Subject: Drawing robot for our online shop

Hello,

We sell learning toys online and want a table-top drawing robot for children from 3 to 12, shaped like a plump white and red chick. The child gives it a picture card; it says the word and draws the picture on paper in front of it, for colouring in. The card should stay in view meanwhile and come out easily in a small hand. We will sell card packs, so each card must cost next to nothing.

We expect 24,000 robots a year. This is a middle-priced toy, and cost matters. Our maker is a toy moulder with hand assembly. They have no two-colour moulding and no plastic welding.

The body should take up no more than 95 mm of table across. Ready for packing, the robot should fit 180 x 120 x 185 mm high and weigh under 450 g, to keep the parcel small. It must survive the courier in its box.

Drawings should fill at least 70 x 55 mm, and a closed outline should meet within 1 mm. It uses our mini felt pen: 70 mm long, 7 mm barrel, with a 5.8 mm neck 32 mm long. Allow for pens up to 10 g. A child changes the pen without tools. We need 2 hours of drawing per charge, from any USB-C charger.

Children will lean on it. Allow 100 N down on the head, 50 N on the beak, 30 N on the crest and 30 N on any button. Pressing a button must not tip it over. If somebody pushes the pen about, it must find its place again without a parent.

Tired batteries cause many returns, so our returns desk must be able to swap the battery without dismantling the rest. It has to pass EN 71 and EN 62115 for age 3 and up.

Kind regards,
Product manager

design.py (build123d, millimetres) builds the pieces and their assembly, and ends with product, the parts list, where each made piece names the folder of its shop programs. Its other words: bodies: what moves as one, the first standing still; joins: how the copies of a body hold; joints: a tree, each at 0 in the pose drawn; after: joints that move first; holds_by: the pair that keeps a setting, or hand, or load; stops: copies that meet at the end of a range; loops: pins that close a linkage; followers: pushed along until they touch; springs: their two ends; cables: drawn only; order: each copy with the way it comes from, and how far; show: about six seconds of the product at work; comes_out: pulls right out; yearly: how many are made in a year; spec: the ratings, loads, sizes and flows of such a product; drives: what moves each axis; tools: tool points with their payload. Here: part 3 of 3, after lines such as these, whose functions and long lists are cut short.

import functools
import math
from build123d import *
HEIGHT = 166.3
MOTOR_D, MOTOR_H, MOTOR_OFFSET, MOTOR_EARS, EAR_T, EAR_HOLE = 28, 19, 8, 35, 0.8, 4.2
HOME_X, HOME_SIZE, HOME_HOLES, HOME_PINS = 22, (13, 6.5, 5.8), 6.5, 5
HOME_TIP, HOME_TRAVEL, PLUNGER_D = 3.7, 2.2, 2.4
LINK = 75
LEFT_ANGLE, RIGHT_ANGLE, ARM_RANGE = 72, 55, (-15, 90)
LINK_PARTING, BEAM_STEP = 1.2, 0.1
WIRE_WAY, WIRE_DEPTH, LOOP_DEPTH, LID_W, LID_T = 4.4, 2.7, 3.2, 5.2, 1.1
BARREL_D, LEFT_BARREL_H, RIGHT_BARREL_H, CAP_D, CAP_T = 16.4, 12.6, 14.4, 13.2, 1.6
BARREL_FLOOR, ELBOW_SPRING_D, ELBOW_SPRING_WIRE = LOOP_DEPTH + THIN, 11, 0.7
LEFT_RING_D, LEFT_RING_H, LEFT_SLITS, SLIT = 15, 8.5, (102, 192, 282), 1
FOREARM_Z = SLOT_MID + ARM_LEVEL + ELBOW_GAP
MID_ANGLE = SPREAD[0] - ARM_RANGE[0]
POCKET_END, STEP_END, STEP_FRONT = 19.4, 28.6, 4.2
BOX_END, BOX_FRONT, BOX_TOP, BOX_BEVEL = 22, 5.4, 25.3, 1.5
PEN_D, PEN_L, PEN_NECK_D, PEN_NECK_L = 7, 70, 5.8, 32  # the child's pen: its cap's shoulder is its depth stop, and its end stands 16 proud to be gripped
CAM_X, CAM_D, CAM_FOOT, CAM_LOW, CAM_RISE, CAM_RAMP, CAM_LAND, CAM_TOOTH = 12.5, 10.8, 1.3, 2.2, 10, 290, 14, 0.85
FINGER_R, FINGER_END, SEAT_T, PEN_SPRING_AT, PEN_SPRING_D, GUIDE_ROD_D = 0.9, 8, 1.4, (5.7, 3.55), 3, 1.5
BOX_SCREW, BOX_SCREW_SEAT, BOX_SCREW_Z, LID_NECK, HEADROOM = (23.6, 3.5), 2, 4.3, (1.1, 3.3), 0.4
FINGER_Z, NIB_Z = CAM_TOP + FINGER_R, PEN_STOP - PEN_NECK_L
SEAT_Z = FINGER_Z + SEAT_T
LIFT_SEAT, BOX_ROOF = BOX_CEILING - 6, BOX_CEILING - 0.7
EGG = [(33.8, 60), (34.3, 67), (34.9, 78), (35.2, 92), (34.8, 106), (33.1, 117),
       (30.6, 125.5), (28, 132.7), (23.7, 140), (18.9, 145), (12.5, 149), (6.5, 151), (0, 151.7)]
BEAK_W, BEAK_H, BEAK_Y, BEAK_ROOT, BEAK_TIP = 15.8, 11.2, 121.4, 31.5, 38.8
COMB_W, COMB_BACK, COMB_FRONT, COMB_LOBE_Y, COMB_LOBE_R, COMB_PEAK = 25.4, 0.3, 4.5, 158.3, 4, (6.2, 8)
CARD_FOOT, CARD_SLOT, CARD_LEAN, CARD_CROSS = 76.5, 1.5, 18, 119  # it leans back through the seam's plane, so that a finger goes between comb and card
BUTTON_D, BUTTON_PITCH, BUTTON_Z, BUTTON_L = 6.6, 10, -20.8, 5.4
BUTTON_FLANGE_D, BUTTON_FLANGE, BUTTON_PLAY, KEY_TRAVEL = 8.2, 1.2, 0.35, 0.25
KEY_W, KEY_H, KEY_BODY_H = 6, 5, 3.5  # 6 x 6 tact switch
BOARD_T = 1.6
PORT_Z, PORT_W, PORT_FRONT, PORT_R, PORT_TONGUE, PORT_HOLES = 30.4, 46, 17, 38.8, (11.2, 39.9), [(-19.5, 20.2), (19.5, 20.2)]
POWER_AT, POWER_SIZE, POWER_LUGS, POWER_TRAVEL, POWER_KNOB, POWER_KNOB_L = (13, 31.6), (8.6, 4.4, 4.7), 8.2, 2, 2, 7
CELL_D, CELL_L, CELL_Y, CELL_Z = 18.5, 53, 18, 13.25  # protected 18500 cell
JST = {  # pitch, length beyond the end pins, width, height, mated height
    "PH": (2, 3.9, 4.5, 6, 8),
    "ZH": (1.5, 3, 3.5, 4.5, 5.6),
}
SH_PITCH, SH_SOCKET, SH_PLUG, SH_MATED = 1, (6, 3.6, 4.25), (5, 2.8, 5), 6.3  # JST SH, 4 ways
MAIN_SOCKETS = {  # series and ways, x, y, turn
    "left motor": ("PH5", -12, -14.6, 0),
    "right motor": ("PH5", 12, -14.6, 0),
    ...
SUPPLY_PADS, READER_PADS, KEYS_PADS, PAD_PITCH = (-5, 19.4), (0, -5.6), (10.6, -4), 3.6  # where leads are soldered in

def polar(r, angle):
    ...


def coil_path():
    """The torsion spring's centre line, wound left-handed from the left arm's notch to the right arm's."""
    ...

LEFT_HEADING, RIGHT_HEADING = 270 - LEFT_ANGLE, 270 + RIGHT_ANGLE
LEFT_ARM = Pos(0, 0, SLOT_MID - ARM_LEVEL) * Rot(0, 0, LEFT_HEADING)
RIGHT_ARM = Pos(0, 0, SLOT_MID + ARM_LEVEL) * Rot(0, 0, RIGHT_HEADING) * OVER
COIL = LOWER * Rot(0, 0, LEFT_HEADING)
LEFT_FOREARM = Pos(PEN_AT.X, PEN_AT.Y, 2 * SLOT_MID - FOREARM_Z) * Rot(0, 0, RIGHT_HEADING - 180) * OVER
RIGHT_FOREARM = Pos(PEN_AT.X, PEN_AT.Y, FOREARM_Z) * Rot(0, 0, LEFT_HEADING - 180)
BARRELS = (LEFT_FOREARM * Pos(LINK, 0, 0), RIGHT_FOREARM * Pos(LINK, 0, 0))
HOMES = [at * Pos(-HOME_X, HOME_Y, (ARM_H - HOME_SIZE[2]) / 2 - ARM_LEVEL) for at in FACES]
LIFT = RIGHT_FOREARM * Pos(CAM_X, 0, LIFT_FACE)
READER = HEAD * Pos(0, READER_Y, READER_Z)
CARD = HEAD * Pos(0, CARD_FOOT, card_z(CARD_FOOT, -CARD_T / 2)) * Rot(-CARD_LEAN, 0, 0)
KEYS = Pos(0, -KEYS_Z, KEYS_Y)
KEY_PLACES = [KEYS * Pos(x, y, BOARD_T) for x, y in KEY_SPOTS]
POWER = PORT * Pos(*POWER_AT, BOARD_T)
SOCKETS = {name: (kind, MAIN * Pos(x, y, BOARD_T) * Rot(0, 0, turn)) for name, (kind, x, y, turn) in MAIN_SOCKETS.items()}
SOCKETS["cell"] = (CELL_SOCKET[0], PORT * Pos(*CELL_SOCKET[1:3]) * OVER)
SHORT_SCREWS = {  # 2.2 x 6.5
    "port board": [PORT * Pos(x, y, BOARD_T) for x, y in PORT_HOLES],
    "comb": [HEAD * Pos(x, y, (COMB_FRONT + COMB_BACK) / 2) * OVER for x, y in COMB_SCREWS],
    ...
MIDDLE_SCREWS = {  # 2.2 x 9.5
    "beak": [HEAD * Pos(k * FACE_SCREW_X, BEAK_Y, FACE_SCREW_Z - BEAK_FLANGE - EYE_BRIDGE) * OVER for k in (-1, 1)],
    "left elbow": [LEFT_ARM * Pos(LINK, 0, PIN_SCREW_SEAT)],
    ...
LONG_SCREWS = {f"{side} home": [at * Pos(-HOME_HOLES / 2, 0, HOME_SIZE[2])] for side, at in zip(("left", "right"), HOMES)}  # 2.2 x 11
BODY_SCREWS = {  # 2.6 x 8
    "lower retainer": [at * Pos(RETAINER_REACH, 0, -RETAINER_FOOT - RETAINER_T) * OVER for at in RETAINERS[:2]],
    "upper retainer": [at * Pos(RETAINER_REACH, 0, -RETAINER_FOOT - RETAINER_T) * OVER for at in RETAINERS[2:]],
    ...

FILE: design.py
# ---------------------------------------------------------------- the product

WHITE, RED, BLACK, NATURAL = "#f2f3f1 plastic", "#ee4034 plastic", "black plastic", "#e9e6d6 plastic"
STEPPER = "28BYJ-48 geared stepper motor 5 V 1.2 W, 64:1, 34 N mm, with lead"
LIFT_STEPPER = "8 mm planetary geared stepper motor 5 V 0.6 W, 50:1, 8 N mm, with lead"
HOME_SWITCH = "push detector switch 30 V 0.1 A with return spring, 0.3 N, closes after 0.5 of its 2.2 mm"
KEY_SWITCH = "tact switch 6 x 6 x 5, 12 V 0.05 A"
POWER_SWITCH = "SK-12D07 right-angle slide switch SPDT 12 V 0.3 A with detent, 7 mm knob"


def made(name, material, finish, **more):
    return {name: {"folder": name.lower().replace(" ", "_"), "material": material, "finish": finish, **more}}


def bought(name, what, material, finish, grams, **more):
    return {name: {"bought": what, "material": material, "finish": finish, "grams": grams, **more}}


pieces = {}
for name in ("Base cup", "Drum", "Head front", "Head back", "Left upper arm", "Right upper arm", "Left forearm", "Right forearm",
             "Box cover", "Arm wire cover", "Forearm wire cover", "Card guide", "Motor retainer"):
    pieces |= made(name, "ABS", WHITE)
for name in ("Lower slot face", "Upper slot face", "Comb", "Beak", "Window frame", "Button"):
    pieces |= made(name, "ABS", RED)
for name in ("Left elbow pin", "Right elbow pin"):
    pieces |= made(name, "acetal (POM)", WHITE)
for name in ("Main board", "Port board", "Reader board", "Key board"):  # the finish is green solder mask
    pieces |= made(name, "FR4", "#1d6b3a plastic")
pieces |= made("Speaker ring", "ABS", WHITE, flexible=True)
pieces |= made("Pen holder", "acetal (POM)", WHITE, flexible=True)  # only its tongue springs
pieces |= made("Pen sleeve", "acetal (POM)", NATURAL)
pieces |= made("Lift cam", "PA6", NATURAL)
pieces |= made("Eyes", "ABS", BLACK)
pieces |= made("Picture card", "card", "#96403a plastic")  # printed and laminated board
pieces |= made("Base pad", "rubber", "grey rubber")
pieces |= made("Cell foam", "foam", "black rubber")  # squeezed by a third over the cell
pieces |= made("Torsion spring", "spring steel", "steel", flexible=True)
for name in ("Pen spring", "Elbow spring"):
    pieces |= made(name, "stainless steel 304", "stainless steel")
pieces |= bought("Stepper case", STEPPER, "steel", "zinc steel", 36) | bought("Stepper shaft", STEPPER, "brass", "brass", 1)
pieces |= bought("Lift motor", LIFT_STEPPER, "steel", "zinc steel", 4.4) | bought("Lift shaft", LIFT_STEPPER, "steel", "steel", 0.1)
pieces |= bought("Home switch", HOME_SWITCH, "PA6", BLACK, 0.6) | bought("Home plunger", HOME_SWITCH, "acetal (POM)", RED, 0.05)
pieces |= bought("Key switch", KEY_SWITCH, "PA6", BLACK, 0.25) | bought("Key plunger", KEY_SWITCH, "PA6", BLACK, 0.05)
pieces |= bought("Power switch", POWER_SWITCH, "steel", "zinc steel", 0.5) | bought("Power slider", POWER_SWITCH, "PA6", BLACK, 0.05)
pieces |= bought("USB-C socket", "USB Type-C receptacle, 6 pins, 5 V 3 A", "stainless steel", "stainless steel", 0.6)
pieces |= bought("Card sensor", "CNY70 reflective optical sensor", "PC", BLACK, 0.6)
pieces |= bought("Cell", "18500 lithium-ion cell 3.7 V 2000 mAh with protection board, thermistor and lead", "steel", "#2f6fc4 plastic", 38)
pieces |= bought("Speaker", "loudspeaker 36 mm 8 ohm 1 W", "steel", "blackened steel", 13)
pieces |= bought("Felt pen", f"mini felt pen {PEN_D} x {PEN_L}, its cap off", "PP", WHITE, 2.6)
for ways in (2, 3, 4, 5):
    pieces |= bought(f"Socket PH{ways}", f"JST B{ways}B-PH-K header, 2 A", "PA6", NATURAL, 0.08 * ways)
    pieces |= bought(f"Plug PH{ways}", f"JST PHR-{ways} keyed plug with crimp contacts, 2 A", "PA6", WHITE, 0.08 * ways)
pieces |= bought("Socket SH4", "JST BM04B-SRSS-TB header, 1 A", "PA6", NATURAL, 0.1) | bought("Plug SH4", "JST SHR-04V-S keyed plug with crimp contacts, 1 A", "PA6", WHITE, 0.1)
pieces |= bought("Socket ZH4", "JST B4B-ZR header, 1 A", "PA6", NATURAL, 0.15) | bought("Plug ZH4", "JST ZHR-4 keyed plug with crimp contacts, 1 A", "PA6", WHITE, 0.15)
for name, size in (("Short screw", "2.2x6.5"), ("Middle screw", "2.2x9.5"), ("Long screw", "2.2x11"), ("Body screw", "2.6x8"), ("Neck screw", "2.6x10")):
    pieces[name] = {"bought": f"TAPPING {size}"}

UP, DOWN, FRONT, BACK = [0, 0, 1], [0, 0, -1], [0, -1, 0], [0, 1, 0]
CARD_WAY = [0, math.sin(math.radians(CARD_LEAN)), math.cos(math.radians(CARD_LEAN))]


def rounded(vector):
    return [round(v, 3) for v in vector]


def point(at, x=0.0, y=0.0, z=0.0):
    return rounded((at * Pos(x, y, z)).position)


def copies(name, *numbers):
    return [f"{name}-{k}" for k in numbers]


def screws(what):
    """The copies that fasten one thing."""
    for name, table in (("Short screw", SHORT_SCREWS), ("Middle screw", MIDDLE_SCREWS), ("Long screw", LONG_SCREWS), ("Body screw", BODY_SCREWS)):
        if what in table:
            first = sum(len(table[key]) for key in list(table)[:list(table).index(what)])
            return copies(name, *range(first + 1, first + 1 + len(table[what])))


def connector(part, name):
    kind = SOCKETS[name][0]
    return f"{part} {kind}-{[key for key in SOCKETS if SOCKETS[key][0] == kind].index(name) + 1}"


def put(what, way=None, travel=30):
    return {"put": [what] if isinstance(what, str) else what, **({"from": way, "travel": travel} if way else {})}


def drive_group(name, face, k, side, inward, outward):
    return {"group": name, "steps": [
        put(face), put([f"Stepper case-{k}", f"Stepper shaft-{k}"], outward),
        put(copies("Motor retainer", 2 * k - 1, 2 * k), outward), put(screws(f"{name.split()[0]} retainer"), outward),
        put([f"Home switch-{k}", f"Home plunger-{k}"], inward), put(screws(f"{side} home"), inward)]}


def stop(body, at, x, y, z, *way):
    """A point of a lead, and its direction there, in the coordinates of at."""
    return body, (at * Pos(x, y, z)).position, ((at * Pos(*way)).position - at.position).normalized()


def fixed(*points):
    return [stop("frame", Pos(), *p) for p in points]


def lead(name, d, colours, stops, spread):
    """A cable for each core: in a row at the named plug, bundled on the way, and in a row again at the far end, spread apart."""
    kind, plug = SOCKETS[name]
    ways, (pitch, *_, mated) = int(kind[2:]), {**JST, "SH": (SH_PITCH, SH_MATED)}[kind[:2]]
    stops = [stop("frame", plug, 0, 0, mated, 0, 0, 1), *stops]
    row = stop("frame", plug, 0, 0, 0, 1, 0, 0)[2]
    cores = [[row * pitch * (k - (ways - 1) / 2)] for k in range(ways)]
    for (_, _, before), (_, _, way) in zip(stops, stops[1:-1]):
        row = (row - (before + way) * (row.dot(way) / (1 + before.dot(way)))).normalized()
        for k, core in enumerate(cores):
            core.append(row.rotate(Axis((0, 0, 0), way), 180 + 360 * k / ways) * (d / 2 / math.sin(math.pi / ways)))
    for k, core in enumerate(cores):
        core.append(Vector(spread) * (k - (ways - 1) / 2))
    return [
        {"d": d, "finish": f"{colour} plastic", "through": [[body, rounded(at + shift), rounded(way)] for (body, at, way), shift in zip(stops, core)]}
        for colour, core in zip(colours.split(), cores)
    ]


def elbow_coil(count=9):
    """The lift lead winds twice round the elbow pin, from the upper arm's groove into the forearm's. The elbow's whole swing
    changes the coil's radius by a tenth each way and strains the strands by under 0.1 %"""
    start, end, stops = LEFT_ANGLE + RIGHT_ANGLE + 22, 180 + 720 - 22, []
    for k in range(count):
        share = k / (count - 1)
        angle, z = start + (end - start) * share, (2 * share - 1) * (LOOP_DEPTH - 1.15)
        at, way = polar(5.3 + 0.6 * (z > 0.5), angle), polar(1, angle + 90)
        stops.append(stop("right forearm" if z > 0.5 else "right arm", BARRELS[1], at.X, at.Y, z, way.X, way.Y, 0.07))
    return stops


def shoulders(x, ahead):
    """Both shoulder angles that bring the pen to x and so far ahead of the body's axis."""
    spread, bearing = math.degrees(math.acos(math.hypot(x, ahead) / (2 * LINK))), math.degrees(math.atan2(x, ahead))
    return {"left shoulder": round(spread - bearing - LEFT_ANGLE, 1), "right shoulder": round(spread + bearing - RIGHT_ANGLE, 1)}


def stroke(corners, step=12):
    """Short straight moves through the corners of a drawn line."""
    moves = []
    for a, b in zip(corners, corners[1:]):
        count = math.ceil(math.dist(a, b) / step)
        moves += [{"move": shoulders(*(p + (q - p) * k / count for p, q in zip(a, b))), "seconds": 0.2, "steady": True} for k in range(1, count + 1)]
    return moves


def cam_angle(nib_height):
    return round(CAM_LAND + CAM_RAMP * (FOREARM_Z + NIB_Z - nib_height) / CAM_RISE)


HOUSE = [(-24, 108), (-24, 76), (24, 76), (24, 108), (0, 132), (-24, 108)]
LID_LEVEL = (BEAM_STEP + LID_T + WIRE_DEPTH) / 2
HOME_LEVEL = HOME_SIZE[2] / 2

#   VBUS  5 V 0.6 A from the USB-C socket to the TP4056 charger (port board), which watches the cell's thermistor and lights the red lamp until the cell is full
#   VBAT  3.7 V, 1.3 A peak, from the protected cell by its 3-wire lead and a 2 A resettable fuse; the slide switch cuts it through a MOSFET, which stops all drives
#   +5V   0.8 A peak from the MT3608 converter and its 3 A rectifier (port board), with the green lamp, by the supply lead to the main board
#   +3V3  60 mA from the main board's regulator, for controller, flash, keys and sensors
# Loads and inputs
#   left and right stepper  0.24 A each, four MOSFETs each, 5-wire leads through the closed rear half; off between drawings, so that they cool
#   lift stepper            0.12 A, DRV8847, 4-wire lead through the right hub and upper arm, a coil round the elbow pin, and the forearm;
#                           its gearing holds the pen, so the driver sleeps between lifts: a quarter of the time at most, 0.15 W, 17 K in its box
#   home switches           controller inputs, a 2-wire lead each
#   card sensors            controller's analogue inputs, the reader board's 4-wire lead
#   three keys              a resistor each on one analogue input, the key board's 2-wire lead
#   speaker                 0.2 A, PAM8302 amplifier, 2-wire lead
#   cell voltage, hold      the supply lead's outer cores: the voice warns of a low cell, and the controller switches the toy off when flat or idle
STEPPER_CORES = "red orange yellow #e890b0 blue"
cables = [
    *lead("left motor", 0.9, STEPPER_CORES, fixed(
        (12, 20.2, 77, 0, 0.1, -1), (9.5, 20.5, 65, 0, 0, -1), (9.5, 20.5, 44, 0, 0, -1), (13, 14.8, 34.5, 0.6, -0.5, -1), (19, 12.2, 28.5, 1, -0.2, -0.7),
        (24.2, 9.6, 22.3, 0.3, -0.8, -1), (27, 1, 14, 0.2, -1, -0.6), (27, -13, 9.5, -0.6, -1, -0.1), (14, -20.5, 8.5, -0.8, -1, 0), (7, -31, 11, -1, -0.3, 0.4),
        (0, -MOTOR_OFFSET - 17, 15, 0, 1, 0.2)), (1.4, 0, 0)),
    *lead("right motor", 0.9, STEPPER_CORES, fixed(
        (-12, 20.2, 77, 0, 0, -1), (-9.5, 14, 65, 0, -0.2, -1), (-18, 7, 57, -1, -0.7, -0.3), (-30, -5, 57.5, 0, -1, 0), (-29, -19, 52, 0.4, -1, -0.3),
        (-18, -28, 50, 1, -0.5, 0), (-7, -31.5, 50, 1, 0, 0), (0, -MOTOR_OFFSET - 17, 51, 0, 1, 0)), (1.4, 0, 0)),
    *lead("supply", 1.1, "blue red black white", fixed(
        (-1, 20, 78, -0.5, 0, -1), (-5, 19.2, 66, 0, 0, -1), (SUPPLY_PADS[0], SUPPLY_PADS[1] + 0.6, 46, 0, 0, -1), (*SUPPLY_PADS, PORT_Z + BOARD_T, 0, 0, -1)), (-PAD_PITCH, 0, 0)),
    *lead("cell", 1.1, "red black white", fixed(
        (6, 27.4, 18.6, 1, -0.35, 0.2), (12, 26.6, 19.6, 1, -0.1, 0.2), (23.4, 25, 22, 1.2, -0.3, 0.2), (28.4, 21.8, 21.2, 0.6, -0.8, -0.4), (31.4, CELL_Y + 1.2, 16.8, 0.3, -0.3, -0.9),
        (CELL_L / 2, CELL_Y + 0.6, CELL_Z - 0.5, -1, 0, 0)), (0, 1.5, 0)),
    *lead("left home", 0.9, "yellow black", [*fixed(
        (-22.5, 19.6, 87, 0.3, 0, -1), (-18, 19, 78, 0.5, 0, -1), (-11, 22, 66, 0.2, 0.1, -1), (-10.5, 24, 44, 0, 0, -1), (-17, 19, 37.5, -1, -0.7, -0.4)),
        stop("frame", HOMES[0], 0, HOME_SIZE[1] / 2 + 1.6, HOME_LEVEL + 0.6, 0, 0, -1)], (HOME_PINS, 0, 0)),
    *lead("right home", 0.9, "yellow black", [*fixed(
        (25, 19.3, 98.5, 0, 0, -1), (24.5, 19.6, 88, -0.3, 0, -1), (19, 20, 78, -0.6, 0, -1), (11, 23, 66, -0.2, 0.1, -1), (10, 26, 44, 0, 0, -1),
        (15, 24, 38, 1, -0.4, -0.2), (20.8, 20.6, HOMES[1].position.Z - HOME_LEVEL, 0.5, -1, 0)),
        stop("frame", HOMES[1], 0, HOME_SIZE[1] / 2 + 2, HOME_LEVEL, 0, -1, 0)], (HOME_PINS, 0, 0)),
    *lead("speaker", 0.9, "red black", fixed((-20.5, 19.3, 100.5, 1, 0, -0.4), (-16, 19.8, 97, 1, 0.3, -0.5), (-12, 22.2, 94, 1, 0.8, -0.4)), (0, 0, 4)),
    *lead("reader", 0.8, "red white green black", [*fixed((-6.8, 21, 114.8, 0.6, 0, 1), (-2.6, 17.4, 118, 0.5, -1, 0.1)),
        stop("frame", READER, *READER_PADS, 0, 0, 0, 1)], (PAD_PITCH, 0, 0)),
    *lead("keys", 0.8, "green black", [*fixed((8.6, 20.6, 114, 0.2, 0, 1), (10, 17.4, 116.4, 0.2, -1, 0.2)),
        stop("frame", KEYS, *KEYS_PADS, 0, 0, 0, 1)], (PAD_PITCH, 0, 0)),
    *lead("lift", 0.5, "red blue yellow black", [
        *fixed((22, 18.4, 87, -0.4, 0, -1), (18.5, 17.6, 78, -0.5, -0.3, -1), (7, 12, 65, -0.6, -0.1, -1), (-6, 10, 50, -0.3, -0.1, -1), (-1, 8.4, 41.4, 1, -0.1, -0.8)),
        *[stop("right arm", RIGHT_ARM, *p) for p in (
            (2, -8, 1.3, 1, 0.15, 0), (7.2, -3.8, 1.5, 0.6, 0.8, 0), (13, -0.6, LID_LEVEL, 1, 0, 0), (LINK - 10, -1.2, LID_LEVEL, 1, 0, 0))],
        *elbow_coil(),
        *[stop("right forearm", RIGHT_FOREARM, *p) for p in (
            (LINK - 10, -1.2, LID_LEVEL, -1, 0, 0), (STEP_END + 2, -1.2, LID_LEVEL + 0.18, -1, 0, 0), (STEP_END - 3.5, -1.4, 2.4, -1, 0, 0.2),
            (BOX_END - 2.3, -1.4, 8, 0, 0, 1), (BOX_END - 2.3, -1, 14, 0, 0, 1), (CAM_X + 5, 0, 18.5, -1, 0, 1))]], polar(0.9, LEFT_HEADING - 90)),
]

product = {
    "name": "Cognition drawing robot, chick",
    "yearly": 24000,
    "pieces": pieces,
    "bodies": {
        "frame": ["Base cup-1"],
        "left arm": ["Left upper arm-1", "Stepper shaft-1", "Left elbow pin-1", *screws("left elbow")],
        "right arm": ["Right upper arm-1", "Stepper shaft-2", "Right elbow pin-1", "Arm wire cover-1", *screws("right elbow")],
        "left forearm": ["Left forearm-1"],
        "right forearm": ["Right forearm-1", "Forearm wire cover-1", "Pen sleeve-1", "Box cover-1", "Lift motor-1", "Pen spring-1", "Elbow spring-1", *screws("box cover")],
        "cam": ["Lift cam-1", "Lift shaft-1"],
        "pen": ["Pen holder-1", "Felt pen-1"],
        "left plunger": ["Home plunger-1"],
        "right plunger": ["Home plunger-2"],
        "card": ["Picture card-1"],
        "power slider": ["Power slider-1"],
        **{f"button {k}": [f"Button-{k}"] for k in (1, 2, 3)},
        **{f"key plunger {k}": [f"Key plunger-{k}"] for k in (1, 2, 3)},
    },
    "joins": [
        # Light push fits: the flat and the terminal block carry the torque, and both pieces are captive between roof and pip
        ["Lift cam-1", "Lift shaft-1", "press"], ["Lift motor-1", "Box cover-1", "press"],
        ["Pen sleeve-1", "Right forearm-1", "snap"],
        ["Felt pen-1", "Pen holder-1", "clamp"],  # the spring tongue clamps it on two ribs, and a hand draws it out upward with about 0.5 N
        ["Base pad-1", "Base cup-1", "glue"], ["Cell foam-1", "Lower slot face-1", "glue"],  # self-adhesive
        ["USB-C socket-1", "Port board-1", "solder"], ["Power switch-1", "Port board-1", "solder"],
        *[[f"Card sensor-{k}", "Reader board-1", "solder"] for k in (1, 2)],
        *[[f"Key switch-{k}", "Key board-1", "solder"] for k in (1, 2, 3)],
        *[[connector("Socket", name), "Port board-1" if name == "cell" else "Main board-1", "solder"] for name in SOCKETS],
        *[[connector("Plug", name), connector("Socket", name), "press"] for name in SOCKETS],  # keyed friction locks that a hand undoes
    ],
    "joints": [
        # The slot's wall stops an arm 1 degree past the outer end. The dog and stops in the hubs interlock the arms: one has its whole range only
        # when the other stands at MID_ANGLE. To home, both open as far as the stop, and then swing together to each switch in turn
        {"name": "left shoulder", "type": "hinge", "on": "frame", "moves": "left arm", "at": point(LEFT_ARM), "axis": DOWN,
         "range": [a - LEFT_ANGLE for a in ARM_RANGE], "after": {"right shoulder": MID_ANGLE - RIGHT_ANGLE}},
        {"name": "right shoulder", "type": "hinge", "on": "frame", "moves": "right arm", "at": point(RIGHT_ARM), "axis": UP,
         "range": [a - RIGHT_ANGLE for a in ARM_RANGE], "after": {"left shoulder": MID_ANGLE - LEFT_ANGLE}},
        # The hubs' stops hold the elbows between 44 and 150 degrees, and the pen head 3 mm off the drum
        {"name": "left elbow", "type": "hinge", "on": "left arm", "moves": "left forearm", "at": point(BARRELS[0]), "axis": UP},
        {"name": "right elbow", "type": "hinge", "on": "right arm", "moves": "right forearm", "at": point(BARRELS[1]), "axis": UP},
        {"name": "lift cam", "type": "hinge", "on": "right forearm", "moves": "cam", "at": point(LIFT), "axis": UP, "range": [0, CAM_RAMP + 1.5 * CAM_LAND]},
        {"name": "pen lift", "type": "slide", "on": "right forearm", "moves": "pen", "at": point(RIGHT_FOREARM), "axis": UP, "range": [-CAM_RISE, HEADROOM]},
        *[{"name": f"{side} home", "type": "slide", "on": "frame", "moves": f"{side} plunger", "at": point(at, z=HOME_LEVEL), "axis": BACK,
           "range": [0, HOME_TRAVEL]} for side, at in zip(("left", "right"), HOMES)],
        {"name": "card", "type": "slide", "on": "frame", "moves": "card", "at": point(CARD), "axis": CARD_WAY, "range": [0, 80], "comes_out": True},
        {"name": "power", "type": "slide", "on": "frame", "moves": "power slider", "at": point(POWER), "axis": [-1, 0, 0],
         "range": [0, POWER_TRAVEL], "holds_by": ["Power slider-1", "Power switch-1"]},
        *[{"name": f"button {k}", "type": "slide", "on": "frame", "moves": f"button {k}", "at": point(at, z=KEY_H + BUTTON_FLANGE), "axis": DOWN,
           "range": [-BUTTON_PLAY, KEY_TRAVEL]} for k, at in enumerate(KEY_PLACES, 1)],
        *[{"name": f"key {k}", "type": "slide", "on": "frame", "moves": f"key plunger {k}", "at": point(at, z=KEY_H), "axis": DOWN,
           "range": [0, KEY_TRAVEL]} for k, at in enumerate(KEY_PLACES, 1)],
    ],
    "loops": [{"between": ["left forearm", "right forearm"], "at": point(LEFT_FOREARM, z=LEFT_RING_H / 2), "axis": UP}],
    "followers": [
        {"joint": "pen lift", "between": ["Pen holder-1", "Lift cam-1"], "toward": -1},
        {"joint": "left home", "between": ["Home plunger-1", "Left upper arm-1"], "toward": -1},
        {"joint": "right home", "between": ["Home plunger-2", "Right upper arm-1"], "toward": -1},
        *[{"joint": f"key {k}", "between": [f"Key plunger-{k}", f"Button-{k}"], "toward": -1} for k in (1, 2, 3)],
    ],
    "stops": [
        {"joint": "lift cam", "at": 0, "between": ["Lift cam-1", "Pen holder-1"]},
        {"joint": "pen lift", "at": HEADROOM, "between": ["Pen holder-1", "Box cover-1"]},
        {"joint": "pen lift", "at": -CAM_RISE, "between": ["Pen holder-1", "Right forearm-1"]},
        {"joint": "card", "at": 0, "between": ["Picture card-1", "Card guide-1"]},
        *[{"joint": "power", "at": at, "between": ["Power slider-1", "Power switch-1"]} for at in (0, POWER_TRAVEL)],
        *[{"joint": f"button {k}", "at": -BUTTON_PLAY, "between": [f"Button-{k}", "Head back-1"]} for k in (1, 2, 3)],
        *[{"joint": f"button {k}", "at": KEY_TRAVEL, "between": [f"Button-{k}", f"Key plunger-{k}"]} for k in (1, 2, 3)],
        *[{"joint": f"key {k}", "at": KEY_TRAVEL, "between": [f"Key plunger-{k}", f"Key switch-{k}"]} for k in (1, 2, 3)],
    ],
    "springs": [
        {"copy": "Torsion spring-1", "from": ["left arm", point(COIL, *coil_path()[0] @ 0)], "to": ["right arm", point(COIL, *coil_path()[-1] @ 1)]},
        {"copy": "Pen spring-1", "from": ["pen", point(RIGHT_FOREARM, *PEN_SPRING_AT, SEAT_Z)],
         "to": ["right forearm", point(RIGHT_FOREARM, *PEN_SPRING_AT, BOX_ROOF)]},
        {"copy": "Elbow spring-1", "from": ["right forearm", point(BARRELS[1], z=BARREL_FLOOR)], "to": ["right arm", point(BARRELS[1], z=RIGHT_BARREL_H - CAP_T)]},
    ],
    "drives": [
        # A stepper gives its peak when creeping and less at its top speed; strokes are drawn at half that speed
        *[{"joint": f"{side} shoulder", "by": [f"Stepper case-{k}", f"Stepper shaft-{k}"], "rated": 0.03, "peak": 0.034, "speed": 90, "brake": False}
          for k, side in ((1, "left"), (2, "right"))],
        {"joint": "lift cam", "by": ["Lift motor-1", "Lift shaft-1"], "rated": 0.005, "peak": 0.008, "speed": 540, "brake": False},
    ],
    "tools": [{"on": "Felt pen-1", "at": point(RIGHT_FOREARM, z=NIB_Z), "payload_kg": 0.01}],
    "cables": cables,
    "order": [
        put("Base cup-1"), put("Cell-1", UP, 40),
        {"group": "port", "steps": [put("Port board-1"), put("USB-C socket-1", UP), put(["Power switch-1", "Power slider-1"], UP), put(connector("Socket", "cell"), DOWN)]},
        drive_group("lower drive", "Lower slot face-1", 1, "left", UP, DOWN),
        {"group": "deck", "steps": [put("@lower drive"), put("Cell foam-1", DOWN), put("@port", UP), put(screws("port board"), UP), put(connector("Plug", "cell"), DOWN)]},
        put("@deck", UP, 50), put(screws("base"), DOWN),
        # The lift is built upside down in its cover, where the cam is pressed on in the open and keeps holder and spring on their rod
        {"group": "box", "steps": [
            put("Box cover-1"), put(["Lift motor-1", "Lift shaft-1"], DOWN), put("Pen spring-1", DOWN), put("Pen holder-1", DOWN), put("Lift cam-1", DOWN)]},
        # The motor's plug goes through the window in the floor; from there its lead lies in open channels, which the two wire covers close
        {"group": "pen head", "steps": [
            put("Right forearm-1"), put("Pen sleeve-1", DOWN), put("@box", UP), put("Forearm wire cover-1", DOWN), put(screws("box cover"), DOWN)]},
        {"group": "right limb", "steps": [
            put("Right upper arm-1"), put("Arm wire cover-1", UP), put("@pen head", UP, 20), put("Elbow spring-1", UP),
            put("Right elbow pin-1", UP), put(screws("right elbow"), DOWN)]},
        # The right hub goes on the left one's spigot with the spring slack, and is turned half a turn until its dog drops behind the stop
        {"group": "arms", "steps": [put("Left upper arm-1"), put("Torsion spring-1", UP), put("@right limb", UP)]},
        # The wound pair slides on the lower shaft; the upper shaft, stepped to the same angle, slides into it, with the lift plug fed through the face
        put("@arms", UP, 40),
        drive_group("upper drive", "Upper slot face-1", 2, "right", DOWN, UP), put("@upper drive", UP), put(screws("slot faces"), UP),
        put("Drum-1", UP, 40), put(screws("drum"), UP),
        {"group": "reader", "steps": [put("Reader board-1"), put(copies("Card sensor", 1, 2), FRONT)]},
        {"group": "main", "steps": [put("Main board-1"), put([connector("Socket", name) for name in MAIN_SOCKETS], BACK)]},
        {"group": "keys", "steps": [put("Key board-1"), *[put([f"Key switch-{k}", f"Key plunger-{k}"], UP) for k in (1, 2, 3)]]},
        {"group": "back", "steps": [
            put("Head back-1"), put("Speaker-1", FRONT, 50), put("Speaker ring-1", FRONT, 50), put(screws("speaker"), FRONT, 50),
            {"put": copies("Button", 1, 2, 3), "path": [[0, 0, -BUTTON_L], [0, -40, 0]]}, put("@keys", FRONT, 50)]},
        {"group": "head", "steps": [
            put("Head front-1"), put("Beak-1", BACK, 50), put("Eyes-1", BACK, 50), put(screws("beak"), BACK, 50),
            put("Comb-1", BACK), put(screws("comb"), BACK),
            put("Window frame-1", BACK, 50), put(screws("window frame"), BACK), put("Card guide-1", BACK), put("@main", BACK), put(screws("main board"), BACK),
            put("@reader", BACK), put(screws("reader board"), BACK),
            # The leads are plugged with the head held over the drum; the spare length that this takes is not drawn
            put([connector("Plug", name) for name in MAIN_SOCKETS], BACK), put("@back", BACK, 50), put(screws("crown"), BACK, 50)]},
        put("@head", UP), put(copies("Neck screw", 1, 2), BACK, 50),
        put("Left forearm-1", DOWN), put("Left elbow pin-1", DOWN), put(screws("left elbow"), UP),
        put("Base pad-1", DOWN), put("Felt pen-1", UP, 60), put("Picture card-1", CARD_WAY, 95),
    ],
    "show": [
        {"move": {"card": 25}, "seconds": 0.3}, {"move": {"card": 0}, "seconds": 0.3},
        {"move": {"button 2": KEY_TRAVEL}, "seconds": 0.1}, {"move": {"button 2": 0}, "seconds": 0.1},
        {"move": {**shoulders(*HOUSE[0]), "lift cam": cam_angle(4)}, "seconds": 0.8}, {"move": {"lift cam": cam_angle(0)}, "seconds": 0.3},
        *stroke(HOUSE),
        {"move": {"lift cam": cam_angle(4)}, "seconds": 0.3}, {"move": {"left shoulder": 0, "right shoulder": 0, "lift cam": 0}, "seconds": 0.8},
    ],
    "spec": {
        "size": [None, None, HEIGHT], "grams": 399.1, "volts": 3.7, "watts": 3.5, "run_hours": 2,
        "work": [{"drive": "lift cam", "by": "motor", "out": "pen lift", "travel": CAM_RISE, "newtons": 0.4, "rated": 5}],
        "loads": [  # a child's hand
            {"on": "Comb-1", "newtons": 30, "way": BACK, "at": [0, -COMB_FRONT, HEIGHT - 3]},
            {"on": "Beak-1", "newtons": 50, "way": BACK, "at": [0, -BEAK_TIP, BEAK_Y]},
            {"on": "Head front-1", "newtons": 100, "way": DOWN, "at": [0, -10, EGG[-3][1]]},
            *[{"joint": f"button {k}", "newtons": 30} for k in (1, 2, 3)],
        ],
    },
}
